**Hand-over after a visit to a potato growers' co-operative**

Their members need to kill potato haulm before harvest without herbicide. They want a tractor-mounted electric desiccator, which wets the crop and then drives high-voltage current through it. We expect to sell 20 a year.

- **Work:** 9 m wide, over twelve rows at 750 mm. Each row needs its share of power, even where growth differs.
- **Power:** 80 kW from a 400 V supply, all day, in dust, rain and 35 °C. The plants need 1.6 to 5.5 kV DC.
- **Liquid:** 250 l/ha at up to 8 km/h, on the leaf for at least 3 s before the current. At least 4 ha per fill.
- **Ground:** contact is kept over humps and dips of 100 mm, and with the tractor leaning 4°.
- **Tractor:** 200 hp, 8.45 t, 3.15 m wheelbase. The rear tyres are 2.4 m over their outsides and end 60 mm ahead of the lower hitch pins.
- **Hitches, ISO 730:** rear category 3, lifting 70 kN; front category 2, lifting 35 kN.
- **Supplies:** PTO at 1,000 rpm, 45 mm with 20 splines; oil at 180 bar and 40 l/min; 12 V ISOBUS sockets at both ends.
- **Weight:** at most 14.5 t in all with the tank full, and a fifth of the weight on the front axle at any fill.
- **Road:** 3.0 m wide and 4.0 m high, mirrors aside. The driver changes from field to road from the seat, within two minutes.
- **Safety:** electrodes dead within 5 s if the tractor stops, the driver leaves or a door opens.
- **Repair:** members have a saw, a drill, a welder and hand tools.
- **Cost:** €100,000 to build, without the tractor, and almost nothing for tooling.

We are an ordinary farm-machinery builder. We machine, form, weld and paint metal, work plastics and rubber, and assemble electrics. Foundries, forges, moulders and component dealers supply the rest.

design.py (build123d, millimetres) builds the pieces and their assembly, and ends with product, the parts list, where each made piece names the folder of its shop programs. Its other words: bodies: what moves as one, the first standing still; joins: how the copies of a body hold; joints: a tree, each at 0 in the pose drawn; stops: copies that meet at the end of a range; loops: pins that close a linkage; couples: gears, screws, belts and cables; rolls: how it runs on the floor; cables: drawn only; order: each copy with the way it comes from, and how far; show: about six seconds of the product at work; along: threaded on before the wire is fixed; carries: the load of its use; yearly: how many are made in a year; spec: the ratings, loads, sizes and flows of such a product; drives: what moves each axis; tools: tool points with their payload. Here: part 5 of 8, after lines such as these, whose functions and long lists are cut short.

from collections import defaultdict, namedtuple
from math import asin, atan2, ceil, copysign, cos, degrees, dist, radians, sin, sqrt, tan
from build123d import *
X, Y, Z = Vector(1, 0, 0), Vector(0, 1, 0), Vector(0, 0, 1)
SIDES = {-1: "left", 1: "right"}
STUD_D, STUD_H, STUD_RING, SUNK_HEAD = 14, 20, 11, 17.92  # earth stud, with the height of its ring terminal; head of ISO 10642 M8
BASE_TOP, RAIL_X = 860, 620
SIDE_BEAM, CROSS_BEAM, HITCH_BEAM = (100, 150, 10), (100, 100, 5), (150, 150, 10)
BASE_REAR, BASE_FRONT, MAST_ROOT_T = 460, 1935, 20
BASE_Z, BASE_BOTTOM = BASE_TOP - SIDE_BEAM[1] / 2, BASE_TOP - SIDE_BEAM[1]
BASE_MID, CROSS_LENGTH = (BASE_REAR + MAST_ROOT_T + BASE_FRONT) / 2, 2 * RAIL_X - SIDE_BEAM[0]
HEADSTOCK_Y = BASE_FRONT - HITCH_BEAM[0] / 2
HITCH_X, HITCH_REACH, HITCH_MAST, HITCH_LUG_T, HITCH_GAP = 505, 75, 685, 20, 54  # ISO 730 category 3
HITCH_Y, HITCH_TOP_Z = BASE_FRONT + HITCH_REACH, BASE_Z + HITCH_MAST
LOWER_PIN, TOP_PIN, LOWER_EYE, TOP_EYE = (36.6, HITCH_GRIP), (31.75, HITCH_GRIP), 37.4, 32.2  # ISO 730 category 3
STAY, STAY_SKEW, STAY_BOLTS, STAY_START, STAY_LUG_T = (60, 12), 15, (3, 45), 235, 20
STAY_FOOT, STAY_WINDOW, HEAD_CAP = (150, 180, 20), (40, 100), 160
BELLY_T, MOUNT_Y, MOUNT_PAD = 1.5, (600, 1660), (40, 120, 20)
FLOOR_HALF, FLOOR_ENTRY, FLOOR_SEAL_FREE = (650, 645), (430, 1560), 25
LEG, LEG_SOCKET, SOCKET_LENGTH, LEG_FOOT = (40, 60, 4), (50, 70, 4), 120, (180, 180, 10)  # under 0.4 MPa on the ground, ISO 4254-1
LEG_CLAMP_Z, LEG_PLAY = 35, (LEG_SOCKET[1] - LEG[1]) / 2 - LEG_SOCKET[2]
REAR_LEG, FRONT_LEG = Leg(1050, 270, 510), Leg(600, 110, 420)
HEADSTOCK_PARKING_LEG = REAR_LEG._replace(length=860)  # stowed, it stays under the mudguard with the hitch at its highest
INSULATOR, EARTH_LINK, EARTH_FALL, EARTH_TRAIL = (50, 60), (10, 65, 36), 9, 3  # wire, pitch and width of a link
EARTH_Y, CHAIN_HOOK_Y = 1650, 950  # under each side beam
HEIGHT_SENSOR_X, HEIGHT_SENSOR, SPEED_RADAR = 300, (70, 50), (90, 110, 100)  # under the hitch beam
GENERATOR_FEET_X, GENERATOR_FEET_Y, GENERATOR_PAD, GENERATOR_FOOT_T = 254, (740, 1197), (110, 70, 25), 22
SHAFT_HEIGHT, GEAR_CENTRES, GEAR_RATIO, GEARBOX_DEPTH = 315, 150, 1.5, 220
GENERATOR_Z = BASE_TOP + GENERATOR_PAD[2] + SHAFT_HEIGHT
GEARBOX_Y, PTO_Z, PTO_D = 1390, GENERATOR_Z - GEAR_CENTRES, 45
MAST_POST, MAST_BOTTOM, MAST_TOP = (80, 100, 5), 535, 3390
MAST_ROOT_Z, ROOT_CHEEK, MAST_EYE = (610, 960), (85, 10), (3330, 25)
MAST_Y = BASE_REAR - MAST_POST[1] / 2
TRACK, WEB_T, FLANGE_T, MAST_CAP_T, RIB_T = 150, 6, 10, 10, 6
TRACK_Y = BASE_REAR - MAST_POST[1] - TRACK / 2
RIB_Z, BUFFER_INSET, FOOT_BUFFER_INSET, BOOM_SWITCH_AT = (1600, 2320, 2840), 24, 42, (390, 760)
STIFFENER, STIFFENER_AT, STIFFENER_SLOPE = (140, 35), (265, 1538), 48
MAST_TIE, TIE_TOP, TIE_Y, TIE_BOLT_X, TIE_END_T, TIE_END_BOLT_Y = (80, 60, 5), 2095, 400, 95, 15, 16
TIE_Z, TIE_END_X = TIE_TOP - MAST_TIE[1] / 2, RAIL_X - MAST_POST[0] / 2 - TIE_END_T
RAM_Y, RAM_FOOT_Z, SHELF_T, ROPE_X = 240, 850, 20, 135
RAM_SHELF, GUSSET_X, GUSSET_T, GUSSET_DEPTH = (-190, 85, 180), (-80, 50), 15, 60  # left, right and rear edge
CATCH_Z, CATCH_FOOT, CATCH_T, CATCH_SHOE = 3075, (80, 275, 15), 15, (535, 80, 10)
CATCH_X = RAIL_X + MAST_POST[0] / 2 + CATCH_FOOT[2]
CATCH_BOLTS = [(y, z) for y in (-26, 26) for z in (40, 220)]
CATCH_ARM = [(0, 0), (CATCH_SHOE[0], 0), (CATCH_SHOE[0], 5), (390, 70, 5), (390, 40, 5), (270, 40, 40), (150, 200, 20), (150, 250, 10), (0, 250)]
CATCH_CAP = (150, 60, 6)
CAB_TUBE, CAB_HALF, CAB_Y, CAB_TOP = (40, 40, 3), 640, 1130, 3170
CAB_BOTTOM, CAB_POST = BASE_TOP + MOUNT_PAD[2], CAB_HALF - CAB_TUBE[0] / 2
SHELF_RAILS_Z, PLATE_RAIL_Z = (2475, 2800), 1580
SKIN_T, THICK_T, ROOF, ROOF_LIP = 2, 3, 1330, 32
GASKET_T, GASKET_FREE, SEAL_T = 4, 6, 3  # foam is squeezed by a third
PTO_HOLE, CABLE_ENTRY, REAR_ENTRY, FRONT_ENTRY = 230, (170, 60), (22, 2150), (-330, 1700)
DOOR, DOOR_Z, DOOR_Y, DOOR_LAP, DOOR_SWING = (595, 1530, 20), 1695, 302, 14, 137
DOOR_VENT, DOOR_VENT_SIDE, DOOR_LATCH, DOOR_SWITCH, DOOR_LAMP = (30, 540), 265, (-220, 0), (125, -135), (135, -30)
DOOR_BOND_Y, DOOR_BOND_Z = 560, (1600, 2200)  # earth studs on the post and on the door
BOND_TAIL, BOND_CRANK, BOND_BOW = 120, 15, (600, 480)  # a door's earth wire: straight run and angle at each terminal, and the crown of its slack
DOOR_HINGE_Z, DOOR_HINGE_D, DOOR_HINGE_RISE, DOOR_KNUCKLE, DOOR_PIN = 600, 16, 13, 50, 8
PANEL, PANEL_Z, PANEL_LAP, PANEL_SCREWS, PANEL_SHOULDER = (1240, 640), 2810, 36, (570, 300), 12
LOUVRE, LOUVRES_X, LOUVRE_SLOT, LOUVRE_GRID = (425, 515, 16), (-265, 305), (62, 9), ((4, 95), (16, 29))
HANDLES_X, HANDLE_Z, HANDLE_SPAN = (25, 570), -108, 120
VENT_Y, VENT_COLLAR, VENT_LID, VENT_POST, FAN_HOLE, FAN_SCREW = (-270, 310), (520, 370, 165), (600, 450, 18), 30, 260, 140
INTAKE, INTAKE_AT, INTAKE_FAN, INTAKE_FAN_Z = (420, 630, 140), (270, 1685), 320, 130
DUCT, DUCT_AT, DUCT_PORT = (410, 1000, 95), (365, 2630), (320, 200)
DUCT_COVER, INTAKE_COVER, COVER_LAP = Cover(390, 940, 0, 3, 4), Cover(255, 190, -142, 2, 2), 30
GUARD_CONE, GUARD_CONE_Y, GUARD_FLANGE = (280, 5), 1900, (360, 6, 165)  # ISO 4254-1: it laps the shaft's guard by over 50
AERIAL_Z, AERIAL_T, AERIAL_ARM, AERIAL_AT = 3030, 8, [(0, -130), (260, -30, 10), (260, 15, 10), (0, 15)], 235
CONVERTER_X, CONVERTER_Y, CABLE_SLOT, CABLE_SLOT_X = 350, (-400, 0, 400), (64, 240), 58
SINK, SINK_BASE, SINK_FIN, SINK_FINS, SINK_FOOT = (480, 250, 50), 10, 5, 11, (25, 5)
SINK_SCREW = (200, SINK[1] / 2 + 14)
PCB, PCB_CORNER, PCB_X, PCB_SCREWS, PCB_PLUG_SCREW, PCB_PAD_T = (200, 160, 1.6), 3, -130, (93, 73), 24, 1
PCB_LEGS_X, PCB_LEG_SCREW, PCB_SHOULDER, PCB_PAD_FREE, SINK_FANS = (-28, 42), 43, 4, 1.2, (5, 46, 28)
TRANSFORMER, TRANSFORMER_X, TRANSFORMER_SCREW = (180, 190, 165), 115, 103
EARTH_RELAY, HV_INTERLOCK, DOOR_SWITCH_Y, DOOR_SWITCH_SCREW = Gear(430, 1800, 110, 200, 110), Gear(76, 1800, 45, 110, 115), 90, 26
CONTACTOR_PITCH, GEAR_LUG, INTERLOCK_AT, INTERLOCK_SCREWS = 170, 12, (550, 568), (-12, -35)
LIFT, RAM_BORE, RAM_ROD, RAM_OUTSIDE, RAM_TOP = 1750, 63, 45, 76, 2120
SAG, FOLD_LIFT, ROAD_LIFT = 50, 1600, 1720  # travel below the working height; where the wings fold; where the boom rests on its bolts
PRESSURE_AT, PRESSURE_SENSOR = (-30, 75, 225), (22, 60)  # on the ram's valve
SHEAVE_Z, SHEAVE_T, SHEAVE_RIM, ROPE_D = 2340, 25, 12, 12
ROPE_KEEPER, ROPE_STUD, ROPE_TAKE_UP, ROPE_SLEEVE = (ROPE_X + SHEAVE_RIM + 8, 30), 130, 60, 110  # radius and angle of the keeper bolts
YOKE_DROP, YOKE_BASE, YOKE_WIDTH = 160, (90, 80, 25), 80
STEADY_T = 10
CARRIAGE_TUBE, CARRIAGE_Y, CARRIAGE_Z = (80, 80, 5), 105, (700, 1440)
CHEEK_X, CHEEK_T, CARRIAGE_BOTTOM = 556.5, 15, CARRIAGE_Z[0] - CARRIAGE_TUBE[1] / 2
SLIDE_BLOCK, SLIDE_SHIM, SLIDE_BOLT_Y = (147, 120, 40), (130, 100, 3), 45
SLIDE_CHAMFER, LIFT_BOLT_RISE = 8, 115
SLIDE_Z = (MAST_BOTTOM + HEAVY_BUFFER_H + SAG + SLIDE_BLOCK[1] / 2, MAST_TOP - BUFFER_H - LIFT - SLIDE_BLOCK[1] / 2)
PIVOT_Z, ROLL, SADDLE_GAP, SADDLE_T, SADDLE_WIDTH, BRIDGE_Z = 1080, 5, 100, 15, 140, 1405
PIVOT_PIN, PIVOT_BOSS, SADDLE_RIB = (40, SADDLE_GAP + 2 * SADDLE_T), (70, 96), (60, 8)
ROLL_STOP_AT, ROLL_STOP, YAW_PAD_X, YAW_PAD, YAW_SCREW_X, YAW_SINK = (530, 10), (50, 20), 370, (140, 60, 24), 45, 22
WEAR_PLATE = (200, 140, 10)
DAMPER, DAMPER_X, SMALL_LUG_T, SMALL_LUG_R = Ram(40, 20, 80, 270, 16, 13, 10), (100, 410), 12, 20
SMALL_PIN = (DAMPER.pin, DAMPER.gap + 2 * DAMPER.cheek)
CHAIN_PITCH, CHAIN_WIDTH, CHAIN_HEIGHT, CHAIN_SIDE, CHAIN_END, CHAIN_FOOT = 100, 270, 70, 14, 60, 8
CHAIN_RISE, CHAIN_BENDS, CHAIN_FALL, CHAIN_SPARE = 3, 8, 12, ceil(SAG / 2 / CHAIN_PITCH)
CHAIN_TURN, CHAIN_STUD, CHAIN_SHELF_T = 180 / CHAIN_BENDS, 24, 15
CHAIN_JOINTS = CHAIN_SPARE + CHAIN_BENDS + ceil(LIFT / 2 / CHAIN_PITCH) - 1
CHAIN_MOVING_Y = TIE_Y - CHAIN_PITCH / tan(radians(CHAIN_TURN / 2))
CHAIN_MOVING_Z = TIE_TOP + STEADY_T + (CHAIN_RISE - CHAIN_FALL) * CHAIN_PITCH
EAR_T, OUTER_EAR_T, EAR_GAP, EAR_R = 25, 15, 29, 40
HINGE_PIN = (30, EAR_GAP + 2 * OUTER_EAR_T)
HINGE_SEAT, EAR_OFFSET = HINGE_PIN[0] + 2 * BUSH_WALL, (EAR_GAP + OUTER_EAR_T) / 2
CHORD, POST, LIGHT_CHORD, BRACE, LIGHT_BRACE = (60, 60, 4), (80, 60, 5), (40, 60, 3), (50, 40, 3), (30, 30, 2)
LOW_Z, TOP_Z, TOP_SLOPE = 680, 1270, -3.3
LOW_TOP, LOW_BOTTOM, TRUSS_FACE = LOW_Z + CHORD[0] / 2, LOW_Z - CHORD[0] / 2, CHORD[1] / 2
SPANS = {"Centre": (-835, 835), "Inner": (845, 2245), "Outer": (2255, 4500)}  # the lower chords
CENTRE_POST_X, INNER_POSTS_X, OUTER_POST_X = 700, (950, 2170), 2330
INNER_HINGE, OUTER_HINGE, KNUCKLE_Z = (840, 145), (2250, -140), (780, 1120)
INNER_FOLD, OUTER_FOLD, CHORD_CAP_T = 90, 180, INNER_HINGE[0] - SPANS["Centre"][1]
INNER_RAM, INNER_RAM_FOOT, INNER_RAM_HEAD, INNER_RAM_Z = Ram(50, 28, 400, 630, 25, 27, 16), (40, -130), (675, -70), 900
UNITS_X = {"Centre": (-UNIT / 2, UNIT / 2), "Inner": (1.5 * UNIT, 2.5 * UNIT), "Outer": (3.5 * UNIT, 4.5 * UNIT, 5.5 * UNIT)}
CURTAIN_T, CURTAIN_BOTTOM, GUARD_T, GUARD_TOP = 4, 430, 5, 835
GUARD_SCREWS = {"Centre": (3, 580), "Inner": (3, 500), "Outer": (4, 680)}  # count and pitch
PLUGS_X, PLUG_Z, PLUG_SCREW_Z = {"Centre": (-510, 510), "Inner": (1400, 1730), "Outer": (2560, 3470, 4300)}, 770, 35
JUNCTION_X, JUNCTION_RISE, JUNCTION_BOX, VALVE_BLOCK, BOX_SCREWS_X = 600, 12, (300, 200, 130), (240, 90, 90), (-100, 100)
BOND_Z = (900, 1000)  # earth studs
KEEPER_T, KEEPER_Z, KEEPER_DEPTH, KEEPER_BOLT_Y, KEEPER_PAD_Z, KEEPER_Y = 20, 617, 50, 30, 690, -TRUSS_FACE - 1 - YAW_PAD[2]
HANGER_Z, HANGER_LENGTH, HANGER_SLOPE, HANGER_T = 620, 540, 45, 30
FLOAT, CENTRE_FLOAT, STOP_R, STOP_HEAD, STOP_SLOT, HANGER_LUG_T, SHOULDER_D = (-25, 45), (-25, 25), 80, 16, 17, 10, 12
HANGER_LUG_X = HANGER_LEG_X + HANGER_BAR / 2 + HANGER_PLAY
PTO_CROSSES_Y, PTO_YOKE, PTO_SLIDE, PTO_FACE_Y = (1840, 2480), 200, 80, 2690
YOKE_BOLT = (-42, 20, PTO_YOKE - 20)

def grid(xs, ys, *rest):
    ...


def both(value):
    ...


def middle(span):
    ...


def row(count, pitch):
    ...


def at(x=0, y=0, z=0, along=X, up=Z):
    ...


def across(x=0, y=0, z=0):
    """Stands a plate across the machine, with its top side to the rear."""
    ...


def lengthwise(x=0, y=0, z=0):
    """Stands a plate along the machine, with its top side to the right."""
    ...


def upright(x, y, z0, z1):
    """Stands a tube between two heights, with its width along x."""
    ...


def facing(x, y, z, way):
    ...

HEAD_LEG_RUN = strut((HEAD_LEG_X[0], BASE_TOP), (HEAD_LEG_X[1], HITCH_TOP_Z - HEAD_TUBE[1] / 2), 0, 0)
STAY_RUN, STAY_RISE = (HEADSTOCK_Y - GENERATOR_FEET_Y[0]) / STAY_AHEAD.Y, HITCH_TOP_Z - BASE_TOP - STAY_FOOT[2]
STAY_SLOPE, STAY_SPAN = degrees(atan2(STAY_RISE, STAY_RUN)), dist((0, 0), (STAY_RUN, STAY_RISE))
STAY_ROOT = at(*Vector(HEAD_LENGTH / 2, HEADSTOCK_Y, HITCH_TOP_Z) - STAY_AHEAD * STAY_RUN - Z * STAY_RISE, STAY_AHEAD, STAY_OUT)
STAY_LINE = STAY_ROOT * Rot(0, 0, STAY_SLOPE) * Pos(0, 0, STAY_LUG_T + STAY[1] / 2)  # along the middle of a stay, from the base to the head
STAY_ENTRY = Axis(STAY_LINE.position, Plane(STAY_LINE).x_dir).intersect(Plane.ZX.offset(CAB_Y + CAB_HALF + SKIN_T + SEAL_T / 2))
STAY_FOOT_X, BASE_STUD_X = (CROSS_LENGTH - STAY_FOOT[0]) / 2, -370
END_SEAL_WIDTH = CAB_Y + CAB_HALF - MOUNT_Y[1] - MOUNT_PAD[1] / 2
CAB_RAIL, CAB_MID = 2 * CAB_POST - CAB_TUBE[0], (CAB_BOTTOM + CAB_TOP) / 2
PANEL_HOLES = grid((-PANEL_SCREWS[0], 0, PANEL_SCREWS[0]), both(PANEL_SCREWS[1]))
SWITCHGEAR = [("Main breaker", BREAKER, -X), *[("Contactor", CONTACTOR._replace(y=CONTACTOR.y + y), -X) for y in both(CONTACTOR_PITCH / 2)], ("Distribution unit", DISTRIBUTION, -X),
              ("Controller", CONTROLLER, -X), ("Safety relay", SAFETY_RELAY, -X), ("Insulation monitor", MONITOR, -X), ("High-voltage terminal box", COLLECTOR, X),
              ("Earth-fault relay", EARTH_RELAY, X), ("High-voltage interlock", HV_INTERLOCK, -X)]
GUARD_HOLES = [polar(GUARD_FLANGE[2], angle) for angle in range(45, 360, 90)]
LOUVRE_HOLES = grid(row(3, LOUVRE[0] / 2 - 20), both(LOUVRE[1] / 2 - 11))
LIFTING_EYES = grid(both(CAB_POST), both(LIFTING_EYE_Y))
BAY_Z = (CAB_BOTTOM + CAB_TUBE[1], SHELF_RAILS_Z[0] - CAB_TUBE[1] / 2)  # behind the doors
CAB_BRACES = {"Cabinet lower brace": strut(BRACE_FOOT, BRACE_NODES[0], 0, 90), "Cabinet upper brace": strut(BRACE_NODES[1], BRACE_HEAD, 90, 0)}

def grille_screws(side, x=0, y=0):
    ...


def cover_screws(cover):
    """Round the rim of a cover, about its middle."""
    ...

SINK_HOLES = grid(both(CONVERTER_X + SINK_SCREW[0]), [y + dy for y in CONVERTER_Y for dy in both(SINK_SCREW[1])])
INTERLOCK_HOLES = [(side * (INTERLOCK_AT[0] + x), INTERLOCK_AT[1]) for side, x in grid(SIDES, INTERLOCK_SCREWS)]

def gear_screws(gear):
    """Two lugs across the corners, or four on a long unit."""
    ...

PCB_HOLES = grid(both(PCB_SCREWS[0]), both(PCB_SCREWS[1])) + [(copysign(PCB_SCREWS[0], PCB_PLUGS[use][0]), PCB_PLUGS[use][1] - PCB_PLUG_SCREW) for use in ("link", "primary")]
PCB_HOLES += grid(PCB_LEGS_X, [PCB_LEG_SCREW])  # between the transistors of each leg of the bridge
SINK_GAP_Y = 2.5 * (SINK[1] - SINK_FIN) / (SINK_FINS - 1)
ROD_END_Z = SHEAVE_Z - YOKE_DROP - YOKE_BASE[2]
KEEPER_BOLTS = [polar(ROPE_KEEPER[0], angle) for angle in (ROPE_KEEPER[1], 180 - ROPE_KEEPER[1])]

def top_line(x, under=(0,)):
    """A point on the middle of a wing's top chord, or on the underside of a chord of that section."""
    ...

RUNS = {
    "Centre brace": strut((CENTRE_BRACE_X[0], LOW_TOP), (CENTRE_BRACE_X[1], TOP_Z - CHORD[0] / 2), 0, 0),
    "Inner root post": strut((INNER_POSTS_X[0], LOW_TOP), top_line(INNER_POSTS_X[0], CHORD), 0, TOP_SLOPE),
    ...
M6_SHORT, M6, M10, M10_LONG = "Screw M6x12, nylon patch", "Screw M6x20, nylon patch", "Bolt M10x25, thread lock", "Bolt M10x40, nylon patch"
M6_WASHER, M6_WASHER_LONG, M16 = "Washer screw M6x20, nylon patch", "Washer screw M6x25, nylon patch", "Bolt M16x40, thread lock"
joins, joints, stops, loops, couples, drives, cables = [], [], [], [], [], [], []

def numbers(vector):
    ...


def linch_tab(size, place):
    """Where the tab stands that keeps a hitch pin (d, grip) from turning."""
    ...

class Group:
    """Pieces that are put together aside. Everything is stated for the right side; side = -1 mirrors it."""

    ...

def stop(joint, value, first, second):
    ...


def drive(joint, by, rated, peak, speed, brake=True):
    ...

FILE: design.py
def weld_leg_socket(g, x, y, z, holder):
    socket = g.put("Leg socket", upright(x, y, z, z), X, weld=[holder])
    g.screws("Weld nut M10", [facing(x, y - LEG_SOCKET[1] / 2, z + LEG_CLAMP_Z, -Y)], weld=[socket])


def fit_legs(g, legs, spots):
    """Stowed; to park they are bolted in their upper holes, which is listed as no joint."""
    for end, (piece, size), (x, y, z) in zip(("rear", "front"), legs, spots):
        leg, bottom = Group(f"{SIDES[g.side]} {end} leg of the {g.name}", g.body, g.side), z - size.stowed
        foot = leg.put("Parking foot", at(x, y + LEG_PLAY, bottom - LEG_FOOT[2] / 2))
        leg.put(piece, upright(x, y + LEG_PLAY, bottom, bottom + size.length), weld=[foot])
        g.take(leg, -Z, size.length + 150)
        g.screws("Bolt M10x90", [facing(x, y - LEG_SOCKET[1] / 2, z, -Y)], 100)
        g.screws("Lock nut M10", [facing(x, y + LEG_SOCKET[1] / 2, z, Y)])
        g.screws(M10, [facing(x, y + LEG_PLAY - LEG[1] / 2 - 25, z + LEG_CLAMP_Z, -Y)])  # its tip takes up the leg's play


# Base and mast
rear = Group("rear module", "headstock")
side_beams = [g.put("Side beam", at(RAIL_X, BASE_MID, BASE_Z, Y)) for g in rear.sides()]
cross_beams = [rear.put("Cross beam", at(0, y, BASE_TOP - CROSS_BEAM[1] / 2), weld=side_beams) for y in (BASE_REAR + CROSS_BEAM[0] / 2, *GENERATOR_FEET_Y)]
floor_bearer = rear.put("Floor bearer", at(0, CAB_Y + CAB_POST, BASE_TOP - CAB_TUBE[1] / 2), weld=side_beams)
hitch_beam = rear.put("Hitch beam", at(0, HEADSTOCK_Y, BASE_Z), Z, 200, weld=side_beams)
floor = rear.put("Belly plate", at(0, CAB_Y, BASE_TOP + BELLY_T / 2), weld=[*side_beams, *cross_beams, floor_bearer])
head_legs = [g.put("Headstock leg", Pos(0, HEADSTOCK_Y) * HEAD_LEG_RUN.place, weld=[hitch_beam]) for g in rear.sides()]
head = rear.put("Headstock head", at(0, HEADSTOCK_Y, HITCH_TOP_Z), weld=head_legs)
ram_shelf = rear.put("Ram shelf", at(0, RAM_Y, RAM_FOOT_Z - SHELF_T / 2), -Y, weld=cross_beams[:1])
for x in GUSSET_X:
    rear.put("Shelf gusset", lengthwise(x, BASE_REAR, RAM_FOOT_Z - SHELF_T), -Y, 300, weld=[ram_shelf, cross_beams[0]])
LUG_OFFSET, FLOOR_Z = (HITCH_GAP + HITCH_LUG_T) / 2, BASE_TOP + BELLY_T
TIE_BOLTS = [facing(RAIL_X + MAST_POST[0] / 2, MAST_Y + y, TIE_Z, X) for y in both(TIE_END_BOLT_Y)]
LEG_SPOTS = grid([RAIL_X + (SIDE_BEAM[0] + LEG_SOCKET[0]) / 2], [CAB_Y + y for y in both(HEADSTOCK_Y - CAB_Y)], BASE_Z)
LOWER_PIN_AT, TOP_PIN_AT = at(HITCH_X, HITCH_Y, BASE_Z, Z, -X), at(0, HITCH_Y, HITCH_TOP_Z, Z, -X)
mast_posts = {}
for g, beam in zip(rear.sides(), side_beams):
    g.screws("Cabinet mount", [at(RAIL_X, y, BASE_TOP + MOUNT_PAD[2] / 2) for y in MOUNT_Y], weld=[beam])
    g.screws("Chain hook", [facing(RAIL_X, CHAIN_HOOK_Y, BASE_BOTTOM, -Z)], weld=[beam])
    for x in both(LUG_OFFSET):
        lug = g.put("Lower hitch lug", lengthwise(HITCH_X + x, HITCH_Y, BASE_Z), Y, weld=[hitch_beam])
    g.put("Linch pin tab", linch_tab(LOWER_PIN, LOWER_PIN_AT), X, weld=[lug])
    lug = g.put("Top hitch lug", lengthwise(LUG_OFFSET, HITCH_Y, HITCH_TOP_Z), Y, weld=[head])
    g.screws("Headstock cap", [STAY_ROOT * Pos(STAY_RUN, STAY_RISE, STAY_LUG_T / 2)], weld=[head])
    foot = g.put("Stay foot", at(STAY_FOOT_X, GENERATOR_FEET_Y[0], BASE_TOP + STAY_FOOT[2] / 2), weld=cross_beams[1:2])
    g.put("Stay lug", STAY_ROOT * Pos(0, 0, STAY_LUG_T / 2), weld=[foot])
    for y, cross in zip(GENERATOR_FEET_Y, cross_beams[1:]):
        g.put("Generator pad", at(GENERATOR_FEET_X, y, BASE_TOP + GENERATOR_PAD[2] / 2), weld=[cross])
    root = g.put("Mast root plate", across(RAIL_X, BASE_REAR + MAST_ROOT_T / 2, middle(MAST_ROOT_Z)), -Y, weld=[beam])
    post = mast_posts[g.side] = g.put("Mast post", upright(RAIL_X, MAST_Y, MAST_BOTTOM, MAST_TOP), -Y, weld=[root])
    for x in both((MAST_POST[0] + ROOT_CHEEK[1]) / 2):
        cheek = g.put("Mast root cheek", lengthwise(RAIL_X + x, BASE_REAR, middle(MAST_ROOT_Z)), -Y, weld=[root, post])
    g.screws("Mast sleeve", TIE_BOLTS, MAST_POST[0], weld=[post])
    web = g.put("Mast web", upright(RAIL_X, TRACK_Y, MAST_BOTTOM, MAST_TOP), -Y, weld=[post])
    flange = g.put("Mast flange", upright(RAIL_X, TRACK_Y - (TRACK + FLANGE_T) / 2, MAST_BOTTOM, MAST_TOP), -Y, weld=[web])
    for z in RIB_Z:
        g.put("Mast rib", at(RAIL_X, TRACK_Y, z), X, weld=[web])
    g.put("Mast stiffener", lengthwise(RAIL_X + (WEB_T + STIFFENER[1]) / 2, *STIFFENER_AT) * Rot(0, 0, STIFFENER_SLOPE) * Rot(90, 0, 0), X, weld=[web])
    for piece, z, way in (("Mast foot", MAST_BOTTOM, -Z), ("Mast cap", MAST_TOP, Z)):
        g.put(piece, at(RAIL_X, TRACK_Y, z + way.Z * MAST_CAP_T / 2), way, weld=[post, web, flange])
    for spot, holder in zip(LEG_SPOTS, (cheek, beam)):
        weld_leg_socket(g, *spot, holder)
rear.put("Linch pin tab", linch_tab(TOP_PIN, TOP_PIN_AT), X, weld=[lug])
base_earth = rear.earth_stud(at(BASE_STUD_X, GENERATOR_FEET_Y[0], BASE_TOP), cross_beams[1])
for g in rear.sides():
    fit_legs(g, [("Parking leg", REAR_LEG), ("Headstock parking leg", HEADSTOCK_PARKING_LEG)], LEG_SPOTS)
    catch = Group(f"{SIDES[g.side]} catch", g.body, g.side)
    foot = catch.put("Catch foot", lengthwise(CATCH_X - CATCH_FOOT[2] / 2, MAST_Y, CATCH_Z))
    arm = catch.put("Catch arm", across(CATCH_X, MAST_Y, CATCH_Z), X, weld=[foot])
    catch.put("Catch shoe", at(CATCH_X, MAST_Y, CATCH_Z - CATCH_SHOE[2] / 2), -Z, weld=[arm, foot])  # stitch welded, clear of the windows
    catch.put("Catch cap", at(CATCH_X, MAST_Y, CATCH_Z + CATCH_ARM[-1][1] + CATCH_CAP[2] / 2), weld=[arm, foot])
    g.rivet_nuts(10, [facing(CATCH_X - CATCH_FOOT[2], MAST_Y + y, CATCH_Z + z, X) for y, z in CATCH_BOLTS], mast_posts[g.side])
    g.take(catch, X, 100)
    g.screws(M10_LONG, [facing(CATCH_X, MAST_Y + y, CATCH_Z + z, X) for y, z in CATCH_BOLTS], 45)
    lift_buffers = [*g.screws("Heavy buffer", [at(RAIL_X - FOOT_BUFFER_INSET, TRACK_Y, MAST_BOTTOM)]), *g.screws("Rubber buffer", [facing(RAIL_X - BUFFER_INSET, TRACK_Y, MAST_TOP, -Z)])]
    g.screws("Earthing insulator", [facing(RAIL_X, EARTH_Y, BASE_BOTTOM, -Z)])
    g.put("Earthing chain", at(RAIL_X, EARTH_Y, BASE_BOTTOM - INSULATOR[1]), -Z, 30)
    g.screws("Height sensor", [facing(HEIGHT_SENSOR_X, HEADSTOCK_Y, BASE_BOTTOM, -Z)])
    g.put("Floor side seal", at(CAB_POST, CAB_Y, FLOOR_Z + FLOOR_SEAL_FREE / 2, Y), glue=[floor])
rear.screws("Floor end seal", [at(0, CAB_Y + y, FLOOR_Z + FLOOR_SEAL_FREE / 2) for y in both(CAB_HALF - END_SEAL_WIDTH / 2)], glue=[floor])
rear.put("Floor cable grommet", at(*FLOOR_ENTRY, FLOOR_Z + SEAL_T / 2), glue=[floor])
BOOM_SWITCH = facing(RAIL_X - MAST_POST[0] / 2 - ROOT_CHEEK[1], *BOOM_SWITCH_AT, -X)
rear.screws("Boom switch", [BOOM_SWITCH])
rear.screws("Speed radar", [facing(0, HEADSTOCK_Y, BASE_BOTTOM, -Z)])

# Generator set
generator = across(0, GEARBOX_Y, GENERATOR_Z)
rotor, gear_case = rear.add("Alternator rotor", generator, "generator rotor"), rear.add("Gearbox case", generator)
input_shaft = rear.add("Gearbox input shaft", across(0, GEARBOX_Y, PTO_Z), "gearbox input")
rear.step([rear.add("Alternator stator", generator), rotor, gear_case, input_shaft], Z, 800)
rear.screws("Bolt M24x45, thread lock", [at(*spot) for spot in grid(both(GENERATOR_FEET_X), GENERATOR_FEET_Y, GENERATOR_Z - SHAFT_HEIGHT + GENERATOR_FOOT_T)], 50)
rear.hinge("PTO input", "headstock", "gearbox input", (0, GEARBOX_Y + 100, PTO_Z), Y)
rear.hinge("generator", "headstock", "generator rotor", (0, GEARBOX_Y, GENERATOR_Z), Y)
couples.append({"follows": "generator", "drive": "PTO input", "ratio": -GEAR_RATIO, "between": [rotor, input_shaft], "unit": True})


# Cabinet: a tube frame with stitch-welded skins
cabinet, CABINET = Group("cabinet", "headstock"), Pos(0, CAB_Y, 0)
cab_posts = {spot: cabinet.put("Cabinet post", CABINET * upright(*spot, CAB_BOTTOM, CAB_TOP)) for spot in grid(both(CAB_POST), both(CAB_POST))}
SILL_Z, spines, shelves, side_rails = CAB_BOTTOM + CAB_TUBE[0] / 2, [], [], {}
for z in (SILL_Z, PLATE_RAIL_Z, *SHELF_RAILS_Z, CAB_TOP - CAB_TUBE[0] / 2):
    rails = [cabinet.put("Cabinet rail", CABINET * at(0, y, z), weld=[cab_posts[x, y] for x in both(CAB_POST)]) for y in both(CAB_POST)]
    if z != PLATE_RAIL_Z:
        for x in both(CAB_POST):
            rail = side_rails[x, z] = cabinet.put("Cabinet sill" if z == SILL_Z else "Cabinet rail", CABINET * at(x, 0, z, Y), weld=[cab_posts[x, y] for y in both(CAB_POST)])
            if z == SILL_Z:
                cabinet.screws("Sill sleeve", [at(x, y, CAB_BOTTOM + CAB_TUBE[1]) for y in MOUNT_Y], CAB_TUBE[1], weld=[rail])
    if z in (PLATE_RAIL_Z, *SHELF_RAILS_Z):
        spines.append(cabinet.put("Cabinet rail", CABINET * at(0, 0, z, Y), weld=rails))
    if z in SHELF_RAILS_Z:
        shelves.append(cabinet.put("Converter shelf", CABINET * at(0, 0, z + (CAB_TUBE[0] + THICK_T) / 2), Z, 750, weld=[*rails, spines[-1], *[side_rails[x, z] for x in both(CAB_POST)]]))
FLANKS = {side: CABINET * Rot(0, 0, 90 - 90 * side) * lengthwise(CAB_HALF + THICK_T) for side in SIDES}  # the outer face of each side wall
for side, flank in FLANKS.items():
    ends = [side_rails[side * CAB_POST, height] for height in (SILL_Z, SHELF_RAILS_Z[0])]
    mullion = cabinet.put("Door mullion", CABINET * upright(side * CAB_POST, 0, *BAY_Z), X * side, weld=ends)
    for (piece, run), rail in zip(CAB_BRACES.items(), ends):
        cabinet.put(piece, flank * Pos(0, 0, CAB_POST - CAB_HALF - THICK_T) * Rot(-90, 0, 0) * run.place, X * side, weld=[mullion, rail])
PLATE_X = -(CAB_TUBE[0] + THICK_T) / 2
switch_plate = cabinet.put("Switch plate", CABINET * lengthwise(PLATE_X, 0, CAB_MID), -X, 100, weld=spines[:2])
plate_earths = [cabinet.earth_stud(CABINET * facing(PLATE_X + way.X * THICK_T / 2, -540, z, way), switch_plate) for way, z in ((-X, 1650), (-X, 1720), (X, 1900))]
post_earths = {(x, y): cabinet.hinge_stud(CABINET * facing(x * CAB_POST, y * CAB_RAIL / 2, DOOR_BOND_Z[0], -Y * y), cab_posts[x * CAB_POST, y * CAB_POST], Z) for x, y in grid(SIDES, SIDES)}
rail_earths = {side: cabinet.earth_stud(CABINET * facing(side * CAB_POST, 200, SHELF_RAILS_Z[1] - CAB_TUBE[0] / 2, -Z), side_rails[side * CAB_POST, SHELF_RAILS_Z[1]]) for side in SIDES}
WALL_Y = {end: CAB_Y + end * (CAB_HALF + SKIN_T) for end in SIDES}
rear_wall, front_wall = [cabinet.put(piece, across(0, WALL_Y[end] - end * SKIN_T / 2, CAB_MID), Y * end, weld=[cab_posts[x, end * CAB_POST] for x in both(CAB_POST)])
                         for end, piece in zip(SIDES, ("Rear wall", "Front wall"))]
side_walls = {side: cabinet.put("Side wall", FLANKS[side] * Pos(0, CAB_MID, -THICK_T / 2), X * side, weld=[cab_posts[side * CAB_POST, y] for y in both(CAB_POST)]) for side in SIDES}
roof = cabinet.put("Roof", CABINET * at(0, 0, CAB_TOP + SKIN_T / 2), weld=[*rails, *[side_rails[x, z] for x in both(CAB_POST)]])
cabinet.step([cabinet.add("Lifting eye", CABINET * lengthwise(x, y, CAB_TOP), weld=[side_rails[x, z]]) for x, y in LIFTING_EYES], Z, 50)
VENT_Z = CAB_TOP + SKIN_T + VENT_COLLAR[2]
collars = [cabinet.put("Vent collar", CABINET * at(0, y, VENT_Z - THICK_T / 2), weld=[roof]) for y in VENT_Y]
housings = []
for piece, kind, cover, size, (x, z) in (("Intake housing", "Intake", INTAKE_COVER, INTAKE, INTAKE_AT), ("Air duct", "Duct", DUCT_COVER, DUCT, DUCT_AT)):
    for side in SIDES:
        spot = across(side * x, WALL_Y[-1] - size[2], z)
        housings.append((cabinet.put(piece, spot * Pos(0, 0, -SKIN_T / 2), -Y, weld=[rear_wall]), kind, cover, spot * Pos(0, cover.z)))
cabinet.put("Aerial arm", lengthwise(-CAB_POST, WALL_Y[1], AERIAL_Z), Y, weld=[front_wall])
DOORS = [(side, piece, flank * Pos(0, DOOR_Z) * Rot(0, 0, turn) * Pos(DOOR_Y, 0)) for side, flank in FLANKS.items() for piece, turn in (("Control door", 0), ("Plain door", 180))]


def door_hinges(spot, rise):
    """Upright places on a door's hinge line, so far above the gap between the knuckles."""
    return [Pos(0, 0, rise) * spot * across((DOOR[0] + DOOR_HINGE_D) / 2, z, DOOR_HINGE_RISE) for z in both(DOOR_HINGE_Z)]


knuckles = [[cabinet.put("Hinge knuckle, wall", hinge, X * side, weld=[side_walls[side]]) for hinge in door_hinges(spot, -DOOR_KNUCKLE / 2)] for side, _, spot in DOORS]
for y, collar in zip(VENT_Y, collars):
    fan_holes = [CABINET * at(dx, y + dy, VENT_Z) for dx, dy in grid(both(FAN_SCREW), both(FAN_SCREW))]
    cabinet.rivet_nuts(6, fan_holes, collar)
    cabinet.put("Roof fan", CABINET * at(0, y, VENT_Z))
    cabinet.put("Vent lid", CABINET * at(0, y, VENT_Z + VENT_POST + SKIN_T / 2))
    cabinet.screws("Screw M6x50, nylon patch", [hole * Pos(0, 0, VENT_POST + SKIN_T) for hole in fan_holes], 60)
for x in both(INTAKE_AT[0]):
    spot = across(x, WALL_Y[-1] - INTAKE[2], INTAKE_AT[1] + INTAKE_FAN_Z)
    cabinet.screws("Filter fan", [spot], 120)
    cabinet.screws("Sheet screw", [spot * Pos(*hole, 10) for hole in grille_screws(INTAKE_FAN)])
for housing, kind, cover, spot in housings:
    cabinet.screws(f"{kind} gasket", [spot * Pos(0, 0, GASKET_FREE / 2)], glue=[housing])
    cabinet.screws(f"{kind} cover", [spot * Pos(0, 0, GASKET_T + SKIN_T / 2)])
    cabinet.screws("Sheet screw", [spot * Pos(*hole, GASKET_T + SKIN_T) for hole in cover_screws(cover)])
cabinet.screws("Aerial", [lengthwise(-CAB_POST + AERIAL_T / 2, WALL_Y[1] + AERIAL_AT, AERIAL_Z - 8)])
cabinet.put("Rear cable grommet", across(REAR_ENTRY[0], WALL_Y[-1] - SEAL_T / 2, REAR_ENTRY[1]), -Y, glue=[rear_wall])
cabinet.put("Front cable grommet", across(FRONT_ENTRY[0], WALL_Y[1] + SEAL_T / 2, FRONT_ENTRY[1]), Y, glue=[front_wall])
cabinet.step([cabinet.add("Stay grommet", across(x, STAY_ENTRY.Y, STAY_ENTRY.Z), glue=[front_wall]) for x in both(STAY_ENTRY.X)], Y, 30)
GUARD_SEAT = facing(0, WALL_Y[1], PTO_Z, Y)
cabinet.rivet_nuts(6, [GUARD_SEAT * Pos(*hole) for hole in GUARD_HOLES], front_wall)
for g in cabinet.sides():
    seats = [CABINET * at(CAB_POST, y, CAB_BOTTOM + CAB_TUBE[1]) for y in both(DOOR_SWITCH_Y)]
    holes = [seat * Pos(0, y) for seat, y in grid(seats, both(DOOR_SWITCH_SCREW))]
    g.rivet_nuts(6, holes, side_rails[g.side * CAB_POST, SILL_Z])
    g.screws("Door switch", seats)
    g.screws(M6, [hole * Pos(0, 0, 4) for hole in holes])
for piece, gear, way in SWITCHGEAR:
    spot = CABINET * at(PLATE_X + way.X * THICK_T / 2, gear.y, gear.z, Y * way.X, way)
    cabinet.rivet_nuts(6, [spot * Pos(x, y) for x, y in gear_screws(gear)], switch_plate)
    cabinet.screws(piece, [spot], 200)
    heads = [spot * Pos(x, y, 4) for x, y in gear_screws(gear)]
    if piece == "Contactor":  # they are reached round the mullion
        cabinet.thread_in([cabinet.add(M6, head) for head in heads], way * 200, Y * (DOOR_Y - gear.y), way * 500)
    else:
        cabinet.screws(M6, heads)

SHELVES_Z = [z + CAB_TUBE[0] / 2 + THICK_T for z in SHELF_RAILS_Z]
for shelf, z, holes in zip(shelves, SHELVES_Z, (SINK_HOLES, SINK_HOLES + INTERLOCK_HOLES)):
    cabinet.rivet_nuts(6, [CABINET * at(*hole, z) for hole in holes], shelf)
for side in SIDES:
    spot = CABINET * at(side * INTERLOCK_AT[0], INTERLOCK_AT[1], SHELVES_Z[1], X * side)
    cabinet.put("Panel switch", spot, X * side)
    cabinet.thread_in([cabinet.add(M6, spot * Pos(x, 0, 4)) for x in INTERLOCK_SCREWS], Z * 60, X * side * 200)
CONVERTERS = [(side, y, z) for side in SIDES for z in SHELVES_Z for y in CONVERTER_Y]
for number, (side, y, z) in enumerate(CONVERTERS, 1):
    converter, foot = Group(f"converter {number}", "headstock"), CABINET * at(side * CONVERTER_X, y, z, X * side)
    top = foot * Pos(0, 0, SINK[2])
    converter.put("Converter heat sink", foot)
    converter.put("Thermal pad", top * Pos(PCB_X, 0, PCB_PAD_FREE / 2))
    converter.put("Converter board", top * Pos(PCB_X, 0, PCB_PAD_T))
    converter.screws("Board screw, nylon patch", [top * Pos(PCB_X + u, v, PCB_PAD_T + PCB[2]) for u, v in PCB_HOLES])
    converter.put("High-voltage transformer", top * Pos(TRANSFORMER_X, 0, 0))
    converter.screws(M6_SHORT, [top * Pos(TRANSFORMER_X + k * TRANSFORMER_SCREW, k * SINK_GAP_Y, 4) for k in SIDES])
    cabinet.thread_in(cabinet.aside(converter), Z * 35, X * side * 650)
    cabinet.thread_in([cabinet.add("Heat sink fan", foot)], Z * 35, X * side * 200)
    cabinet.thread_in([cabinet.add(M6_WASHER_LONG, foot * Pos(SINK_SCREW[0], v, SINK_FOOT[1] + SKIN_T)) for v in both(SINK_SCREW[1])], Z * 80, X * side * 200)

for side, flank in FLANKS.items():
    way = X * side
    cover, spot = Group(f"{SIDES[side]} service panel", "headstock"), flank * Pos(0, PANEL_Z, GASKET_T + SKIN_T)
    sheet = cover.put("Service panel", spot * Pos(0, 0, -SKIN_T / 2))
    louvres = cover.screws("Louvre plate", [spot * Pos(x, 0, LOUVRE[2] - SKIN_T / 2) for x in LOUVRES_X])
    cover.screws("Long sheet screw", [spot * Pos(mid + x, y, LOUVRE[2]) for mid in LOUVRES_X for x, y in LOUVRE_HOLES])
    cover.earth(rail_earths[side], "headstock", cover.earth_stud(spot * facing(middle(LOUVRES_X), -60, -SKIN_T, -Z), sheet), "headstock")
    for x, louvre in zip(LOUVRES_X, louvres):
        cover.put("Filter mat", spot * Pos(x, 0, (LOUVRE[2] - SKIN_T) / 2), -way, 50, glue=[louvre])  # on hook-and-loop tape
    cover.screws("Panel handle", [spot * Pos(x, HANDLE_Z) for x in HANDLES_X])
    cover.screws(M6_SHORT, [spot * facing(x, HANDLE_Z + z, -SKIN_T, -Z) for x, z in grid(HANDLES_X, both(HANDLE_SPAN / 2))])
    cabinet.rivet_nuts(6, [flank * Pos(x, PANEL_Z + z) for x, z in PANEL_HOLES], side_walls[side])
    cabinet.put("Panel gasket", flank * Pos(0, PANEL_Z, GASKET_FREE / 2), way, glue=[side_walls[side]])
    cabinet.take(cover, way, 100)
    cabinet.screws("Panel screw", [spot * Pos(*hole) for hole in PANEL_HOLES])

rear.take(cabinet, Z, 2600)
for g in rear.sides():
    g.thread_in([g.add("Bolt M10x55, thread lock", at(RAIL_X, y, CAB_BOTTOM + CAB_TUBE[0])) for y in MOUNT_Y], Z * 110, X * 300)
    g.put("Headstock stay", STAY_LINE * Pos(middle((STAY_START, STAY_SPAN)), 0), Plane(STAY_LINE).x_dir, 1300)
    g.screws(M16, [STAY_LINE * Pos(end + along, 0, STAY[1] / 2) for end, along in grid((STAY_START, STAY_SPAN), row(*STAY_BOLTS))], 50)
near, far = [Vector(0, y, PTO_Z) for y in PTO_CROSSES_Y]
drive_shaft = [rear.add("PTO yoke", at(*far, X, Y), "tractor PTO"), rear.add("PTO cross", at(*far, X, Y), "front cross"),
               rear.add("PTO shaft outer half", at(*far, Z, -Y), "outer shaft"), rear.add("PTO shaft inner half", at(*near, Z, Y), "inner shaft"),
               rear.add("PTO cross", at(*near, X, Y), "rear cross"), rear.add("PTO yoke", at(*near, X, -Y), "gearbox input", clamp=[input_shaft])]
rear.step(drive_shaft, Y, 400)
rear.screws(M10_LONG, [at(*near, X, -Y) * facing(*YOKE_BOLT, Y)], 50, body="gearbox input")
rear.screws("PTO guard cone", [GUARD_SEAT], 1100)
rear.screws(M6_WASHER_LONG, [GUARD_SEAT * Pos(*hole, GUARD_FLANGE[1]) for hole in GUARD_HOLES])

for (side, piece, spot), holders in zip(DOORS, knuckles):
    name, way, face = f"{SIDES[side]} {piece.lower()}", X * side, GASKET_T + DOOR[2]
    door, end = Group(name, name), round(Plane(spot).x_dir.Y)
    leaf = door.put(piece, spot * Pos(0, 0, face - SKIN_T / 2))
    door.step([door.add("Hinge knuckle, door", hinge, weld=[leaf]) for hinge in door_hinges(spot, DOOR_KNUCKLE / 2)], way, 50)
    bond = door.hinge_stud(CABINET * facing(side * (CAB_HALF + THICK_T + face - SKIN_T), end * DOOR_BOND_Y, DOOR_BOND_Z[1], -way), leaf, -Z)
    crown = (side * BOND_BOW[0], CAB_Y + end * BOND_BOW[1], middle(DOOR_BOND_Z))
    door.earth(post_earths[side, end], "headstock", bond, name, crown, bend=20)  # extra-fine strands; it rises along the hinge, and takes the swing over its whole length
    fittings = {"Door lock": DOOR_LATCH}
    if piece == "Control door":
        fittings = {"Door handle": DOOR_LATCH, "Main switch" if side < 0 else "Emergency stop button": DOOR_SWITCH, "Reset button": DOOR_LAMP}
        door.screws("Door filter", [spot * Pos(*DOOR_VENT, face)])
        door.screws("Sheet screw", [spot * Pos(*hole, face + 10) for hole in grille_screws(DOOR_VENT_SIDE, *DOOR_VENT)])
    lock, *_ = [door.put(fitting, spot * Pos(*where, face), way, 50) for fitting, where in fittings.items()]
    door.screws("Back nut", [spot * facing(*where, face - SKIN_T, -Z) for where in fittings.values()], 50)
    latch = spot * Pos(*DOOR_LATCH, -THICK_T - CAB_TUBE[0])
    cam = door.put("Lock cam", latch, -way, 40, body=f"{name} cam")
    rear.put("Door gasket", spot * Pos(0, 0, GASKET_FREE / 2), way, glue=[side_walls[side]])
    jamb = Plane(spot * Pos(CAB_TUBE[0] / 2 - DOOR_Y, 0))
    rear.thread_in(rear.aside(door), jamb.x_dir * 45, way * 150, turn={"at": numbers(jamb.origin), "axis": numbers(-jamb.y_dir), "angle": 2.5})
    rear.step([rear.add("Door hinge pin", at(*hinge.position), press=[holder]) for hinge, holder in zip(door_hinges(spot, DOOR_KNUCKLE + 0.2), holders)], Z, 100)
    rear.hinge(name, "headstock", name, door_hinges(spot, 0)[0].position, jamb.y_dir, (0, DOOR_SWING), holds_by="hand", after={f"{name} lock": 90})  # as far as the mast's root plate
    rear.hinge(f"{name} lock", name, f"{name} cam", latch.position, way, (0, 90), holds_by=[cam, lock])


# Mast tie, lift ram and sheave
def anchor_rope(g, x, z, t):
    """Sets a terminal of the rope in a plate whose top is at z."""
    g.screws("Nut M20", [at(x, RAM_Y, z)])
    g.screws("Rope terminal", [at(x, RAM_Y, z + ROPE_TAKE_UP)], ROPE_STUD)
    g.screws("Lock nut M20", [facing(x, RAM_Y, z - t, -Z)], 60)


tie = Group("mast tie", "headstock")
tie_tube = tie.put("Mast tie", at(0, TIE_Y, TIE_Z))
for g in tie.sides():
    g.put("Mast tie end", lengthwise(TIE_END_X + TIE_END_T / 2, TIE_Y, TIE_Z), X, weld=[tie_tube])
tie.rivet_nuts(10, [at(x, TIE_Y, TIE_TOP) for x in both(TIE_BOLT_X)], tie_tube)
rear.take(tie, -Y, 400)
for g in rear.sides():
    g.screws("Bolt M10x100, thread lock", TIE_BOLTS, 110)
lift_ram = [rear.add("Lift cylinder barrel", at(0, RAM_Y, RAM_FOOT_Z)), rear.add("Lift cylinder rod", at(0, RAM_Y, ROD_END_Z), "ram")]
rear.step(lift_ram, Z, 80)
PRESSURE_PORT = Pos(0, RAM_Y, RAM_FOOT_Z) * facing(*PRESSURE_AT, -X)
rear.screws("Lift pressure sensor", [PRESSURE_PORT])
rear.thread_in([rear.add("Accumulator", at(0, RAM_Y + 105, RAM_FOOT_Z + 260))], Z * 30, X * 250, -Y * 400)
rear.screws("Lock nut M20", [facing(0, RAM_Y, RAM_FOOT_Z - SHELF_T, -Z)], 50)
anchor_rope(rear, -ROPE_X, RAM_FOOT_Z, SHELF_T)
rear.put("Ram steady", at(0, RAM_Y, TIE_TOP + STEADY_T / 2))
yoke = Group("sheave yoke", "ram")
yoke_base = yoke.put("Sheave yoke base", at(0, RAM_Y, ROD_END_Z + YOKE_BASE[2] / 2))
for y in both(EAR_OFFSET):
    cheek = yoke.put("Sheave yoke cheek", across(0, RAM_Y + y, SHEAVE_Z), weld=[yoke_base])
    yoke.put("Rope keeper", across(0, RAM_Y + y, SHEAVE_Z), weld=[cheek])
rear.take(yoke, Z, 50)
wheel = Group("bushed sheave", "sheave")
sheave = wheel.put("Sheave", across(0, RAM_Y, SHEAVE_Z))
for way in both(Y):
    wheel.screws("Hinge bush", [facing(0, RAM_Y + way.Y * SHEAVE_T / 2, SHEAVE_Z, way)], press=[sheave])
rear.take(wheel, Z, 220)
rear.pin("Hinge pin", HINGE_PIN, across(0, RAM_Y, SHEAVE_Z), body="ram")
for piece, way in (("Bolt M10x90", -Y), ("Lock nut M10", Y)):  # they go in once the rope lies in the groove
    rear.screws(piece, [facing(x, RAM_Y + way.Y * HINGE_PIN[1] / 2, SHEAVE_Z + z, way) for x, z in KEEPER_BOLTS], 100, body="ram")


# Carriage
def fit_pad(g, seat):
    g.screws("Yaw pad", [seat * Pos(0, 0, YAW_PAD[2])], 60)
    g.screws("Countersunk screw M8x40, nylon patch", [seat * Pos(x, 0, YAW_PAD[2] - (YAW_SINK - SUNK_HEAD) / 2) for x in both(YAW_SCREW_X)], 50)


carriage = Group("carriage", "carriage")
low_tube, top_tube = [carriage.put(f"Carriage {name} tube", at(0, CARRIAGE_Y, z)) for name, z in zip(("lower", "upper"), CARRIAGE_Z)]
saddle = carriage.put("Saddle front plate", across(0, (SADDLE_GAP + SADDLE_T) / 2, PIVOT_Z), -Y, weld=[low_tube, top_tube])
bridge = carriage.put("Saddle bridge", at(0, 0, BRIDGE_Z, Y), -Y, weld=[saddle])
saddle_rear = carriage.put("Saddle rear plate", across(0, -(SADDLE_GAP + SADDLE_T) / 2, PIVOT_Z), -Y, weld=[bridge])
carriage.put("Chain shelf", at(0, CHAIN_MOVING_Y, CHAIN_MOVING_Z - CHAIN_SHELF_T / 2), -Y, weld=[saddle_rear])
carriage.put("Damper lug", at(DAMPER_X[0], 0, BRIDGE_Z, Z, Y), X, weld=[bridge])
for x in both(SADDLE_WIDTH / 2 - 15):
    carriage.put("Saddle rib", lengthwise(x, SADDLE_GAP / 2 + SADDLE_T + SADDLE_RIB[0] / 2, middle(CARRIAGE_Z)), Y, weld=[saddle, low_tube, top_tube])
carriage.put("Rope lug", at(ROPE_X, RAM_Y, CARRIAGE_BOTTOM - EAR_T / 2), -Z, weld=[low_tube])
carriage.put("Keeper lug", lengthwise(KEEPER_T, CARRIAGE_Y, KEEPER_Z), -Z, weld=[low_tube])
ROLL_STOP_Z = CARRIAGE_Z[1] - CARRIAGE_TUBE[1] / 2 - ROLL_STOP[1]
for g in carriage.sides():
    g.put("Roll stop arm", at(*ROLL_STOP_AT, ROLL_STOP_Z + ROLL_STOP[1] / 2), -Z, weld=[top_tube])
    g.put("Carriage cheek", lengthwise(CHEEK_X + CHEEK_T / 2, TRACK_Y, SLIDE_Z[0]), X, weld=[low_tube, top_tube])
roll_buffers = [g.screws("Heavy buffer", [facing(*ROLL_STOP_AT, ROLL_STOP_Z, -Z)])[0] for g in carriage.sides()]
for g in carriage.sides():
    seat = across(YAW_PAD_X, CARRIAGE_Y - CARRIAGE_TUBE[0] / 2, CARRIAGE_Z[0])
    g.rivet_nuts(8, [seat * Pos(x, 0) for x in both(YAW_SCREW_X)], low_tube)
    fit_pad(g, seat)
anchor_rope(carriage, ROPE_X, CARRIAGE_BOTTOM, EAR_T)

rear.slide("lift", "headstock", "carriage", (0, TRACK_Y, sum(SLIDE_Z) / 2), Z, (-SAG, LIFT))
rear.slide("ram", "headstock", "ram", (0, RAM_Y, RAM_TOP), Z, (-SAG / 2, LIFT / 2))
rear.hinge("sheave", "ram", "sheave", (0, RAM_Y, SHEAVE_Z), -Y)
couples.append({"follows": "ram", "drive": "lift", "ratio": 0.5, "cable": True})
drive("lift", lift_ram, 25000, 28000, 100)  # half of what the ram gives at 160 and 180 bar

LIFT_LOCK = facing(CHEEK_X, TRACK_Y, SLIDE_Z[0] + LIFT_BOLT_RISE, -X)
CHAIN_LINKS = [at(0, TIE_Y, TIE_TOP + STEADY_T + CHAIN_END + (CHAIN_RISE - CHAIN_SPARE) * CHAIN_PITCH, Z, X)]
for k in range(1, CHAIN_JOINTS + 1):
    CHAIN_LINKS.append(CHAIN_LINKS[-1] * Pos(CHAIN_PITCH, 0) * Rot(0, 0, CHAIN_TURN * (0 <= k - CHAIN_SPARE < CHAIN_BENDS)))


def lifted(height):
    """The joints at a height of the lift: the sheave rolls along the rope, and the bend along the chain, where two links are left to settle."""
    rolled = height / 2 / CHAIN_PITCH
    bends = {f"chain {k + CHAIN_SPARE + 1}": CHAIN_TURN * (max(min(k + 1, rolled + CHAIN_BENDS) - max(k, rolled), 0) - (0 <= k < CHAIN_BENDS))
             for k in range(-CHAIN_SPARE, CHAIN_JOINTS - CHAIN_SPARE) if k % CHAIN_BENDS}
    return {"lift": height, "sheave": round(degrees(height / 2 / ROPE_X)), **bends}


def hang_carriage():
    """Screws the carriage to its blocks in the rails, and hangs the cable chain between it and the mast."""
    for g in rear.sides():
        blocks = [g.put("Slide block", lengthwise(CHEEK_X + CHEEK_T + SLIDE_SHIM[2] + SLIDE_BLOCK[2] / 2, TRACK_Y, z), -X, 45, body="carriage") for z in SLIDE_Z]
    for value, slider, buffer in zip((-SAG, LIFT), blocks, lift_buffers):
        stop("lift", value, slider, buffer)
    rear.take(carriage, -Y, 500)
    for g in rear.sides():
        g.step([g.add("Slide shim", lengthwise(CHEEK_X + CHEEK_T + SLIDE_SHIM[2] / 2, TRACK_Y, z), "carriage") for z in SLIDE_Z], Z, SLIDE_BLOCK[1])
        g.screws(M10_LONG, [facing(CHEEK_X, TRACK_Y + y, z, -X) for y, z in grid(both(SLIDE_BOLT_Y), SLIDE_Z)], 45, body="carriage")
        g.locking_bolt(f"{SIDES[g.side]} lift lock", "carriage", LIFT_LOCK, lifted(LIFT))
    rear.put("Cable chain fixed end", at(0, TIE_Y, TIE_TOP + STEADY_T, Z, X))
    rear.screws(M10_LONG, [at(x, TIE_Y, TIE_TOP + STEADY_T + CHAIN_FOOT) for x in both(TIE_BOLT_X)], 45)
    links, holder = [], "headstock"
    for k, link in enumerate(CHAIN_LINKS[:-1], 1):
        links.append(rear.add("Cable chain link", link, f"chain link {k}"))
        rear.hinge(f"chain {k}", holder, f"chain link {k}", link.position, X, both(CHAIN_TURN + 2), limp=True)
        holder = f"chain link {k}"
    rear.loop(holder, "carriage", CHAIN_LINKS[-1].position, X)
    rear.steps += [{"put": [link], "in_place": "opened"} for link in (*links, rear.add("Cable chain moving end", CHAIN_LINKS[-1], "carriage"))]
    rear.screws(M10, [at(x, CHAIN_MOVING_Y, CHAIN_MOVING_Z + CHAIN_FOOT) for x in both(TIE_BOLT_X)], body="carriage")


# Rear truss
hanger_lugs, centre_earths, centre_caps = {}, {}, {}


def cap_chord(g, part, end, chord):
    """Shuts the inner (end = -1) or the outer end of a lower chord."""
    return g.put("Chord cap", lengthwise(SPANS[part][end > 0] + end * CHORD_CAP_T / 2, 0, LOW_Z), X * end, weld=[chord])


def on_top_chord(x, section):
    """Stands a plate square on a wing's top chord."""
    return Pos(x, 0, top_line(x, (-section[0],))[1]) * Rot(0, -TOP_SLOPE, 0) * lengthwise()


def weld_hanger_lugs(g, part, chord):
    for unit in UNITS_X[part]:
        for hand in SIDES:
            x = unit + hand * (HANGER_LUG_X + HANGER_LUG_T / 2)
            hanger_lugs[g.side * unit, g.side * hand] = g.put("Centre hanger lug" if part == "Centre" else "Hanger lug", lengthwise(x, 0, HANGER_Z), -Z, weld=[chord])


def fit_guard(g, part, chord):
    mid, face = middle(SPANS[part]), TRUSS_FACE + CURTAIN_T
    holes = [facing(mid + x, TRUSS_FACE, LOW_Z, Y) for x in row(*GUARD_SCREWS[part])]
    g.rivet_nuts(6, holes, chord)
    g.put(f"{part} curtain", across(mid, TRUSS_FACE + CURTAIN_T / 2, LOW_Z), Y)
    g.put(f"{part} guard", across(mid, face + GUARD_T / 2, LOW_Z), Y)
    g.screws(M6_WASHER_LONG, [hole * Pos(0, 0, CURTAIN_T + GUARD_T) for hole in holes])
    g.screws("High-voltage plug", [across(x, face, PLUG_Z) for x in PLUGS_X[part]], 100)
    g.screws(M6_WASHER, [facing(x, face + GUARD_T, PLUG_Z + z, Y) for x, z in grid(PLUGS_X[part], both(PLUG_SCREW_Z))])


centre = Group("centre frame", "centre frame")
low = centre.put("Centre lower chord", at(0, 0, LOW_Z))
pivot_plate = centre.put("Pivot plate", across(0, 0, PIVOT_Z), weld=[low])
centre_posts = [g.put("Centre post", upright(CENTRE_POST_X, 0, LOW_Z, TOP_Z), weld=[low]) for g in centre.sides()]
braces = [g.put("Centre brace", RUNS["Centre brace"].place, Y, weld=[low]) for g in centre.sides()]
centre_top = centre.put("Centre top chord", at(0, 0, TOP_Z), weld=[pivot_plate, *centre_posts, *braces])
pivot_boss = centre.put("Pivot boss", across(0, 0, PIVOT_Z), Y, weld=[pivot_plate])
centre.put("Cylinder anchor", at(0, 0, INNER_RAM_Z), -Y, weld=[pivot_plate])
centre.put("Damper post", across(DAMPER_X[1], 0, BRIDGE_Z), weld=[centre_top])
for g, post in zip(centre.sides(), centre_posts):
    ears = [g.put("Centre ear", at(*INNER_HINGE, z + dz), Y, weld=[post]) for z, dz in grid(KNUCKLE_Z, both(EAR_OFFSET))]
    toward = Vector(CENTRE_POST_X, TRUSS_FACE) - Vector(INNER_HINGE)
    g.put("Ear web", at(*INNER_HINGE, middle(KNUCKLE_Z), toward, toward.cross(Z)), Y, weld=ears[1:3])
    centre_earths[g.side] = g.earth_stud(facing(CENTRE_POST_X - 20, TRUSS_FACE, BOND_Z[1], Y), post)
    centre_caps[g.side] = cap_chord(g, "Centre", 1, low)
    g.put("Wear plate", across(YAW_PAD_X, TRUSS_FACE + WEAR_PLATE[2] / 2, CARRIAGE_Z[0]), Y, weld=[low])
box_earth = centre.earth_stud(facing(-CENTRE_POST_X, -TRUSS_FACE, BOND_Z[1], -Y), centre_posts[0])
weld_hanger_lugs(centre, "Centre", low)
for way in both(Y):
    centre.screws("Pivot bush", [facing(0, way.Y * PIVOT_BOSS[1] / 2, PIVOT_Z, way)], 40, press=[pivot_boss])
fit_guard(centre, "Centre", low)
for g, piece in zip(centre.sides(), ("Junction box", "Valve block")):
    seat = at(JUNCTION_X, 0, TOP_Z + CHORD[0] / 2)
    g.rivet_nuts(6, [seat * Pos(x, 0) for x in BOX_SCREWS_X], centre_top)
    g.put(piece, seat, Z, 250)
    g.screws(M6, [seat * Pos(x, 0, 4) for x in BOX_SCREWS_X])
carriage.take(centre, -Z, 900)
carriage.pin("Pivot pin", PIVOT_PIN, across(0, 0, PIVOT_Z))
keeper = Group("keeper", "carriage")
fork_plate = keeper.put("Centre fork plate", across(0, KEEPER_Y - KEEPER_T / 2, LOW_Z))
keeper.put("Keeper tongue", lengthwise(0, CARRIAGE_Y, KEEPER_Z), Y, weld=[fork_plate])
fit_pad(keeper, facing(0, KEEPER_Y, KEEPER_PAD_Z, Y))
carriage.take(keeper, -Y, 300)
carriage.screws(M16, [facing(-KEEPER_T / 2, CARRIAGE_Y + y, KEEPER_Z, -X) for y in both(KEEPER_BOLT_Y)], 50)
rear.hinge("levelling", "carriage", "centre frame", (0, 0, PIVOT_Z), Y, both(ROLL), after=lifted(450))
for value, buffer in zip((ROLL, -ROLL), roll_buffers):
    stop("levelling", value, centre_top, buffer)
pair = carriage.cylinder("Roll damper", "damper", DAMPER, "carriage", (DAMPER_X[0], 0, BRIDGE_Z), "centre frame", (DAMPER_X[1], 0, BRIDGE_Z), -Y, Z)
for x, body in zip(DAMPER_X, ("carriage", "centre frame")):
    carriage.pin("Small pin", SMALL_PIN, at(x, 0, BRIDGE_Z, Z, -Y), body=body)
drive("levelling", pair, 3000, 3600, 5)  # pulling at 100 and 120 bar; it floats in work, and centres the boom before it is raised
hang_carriage()
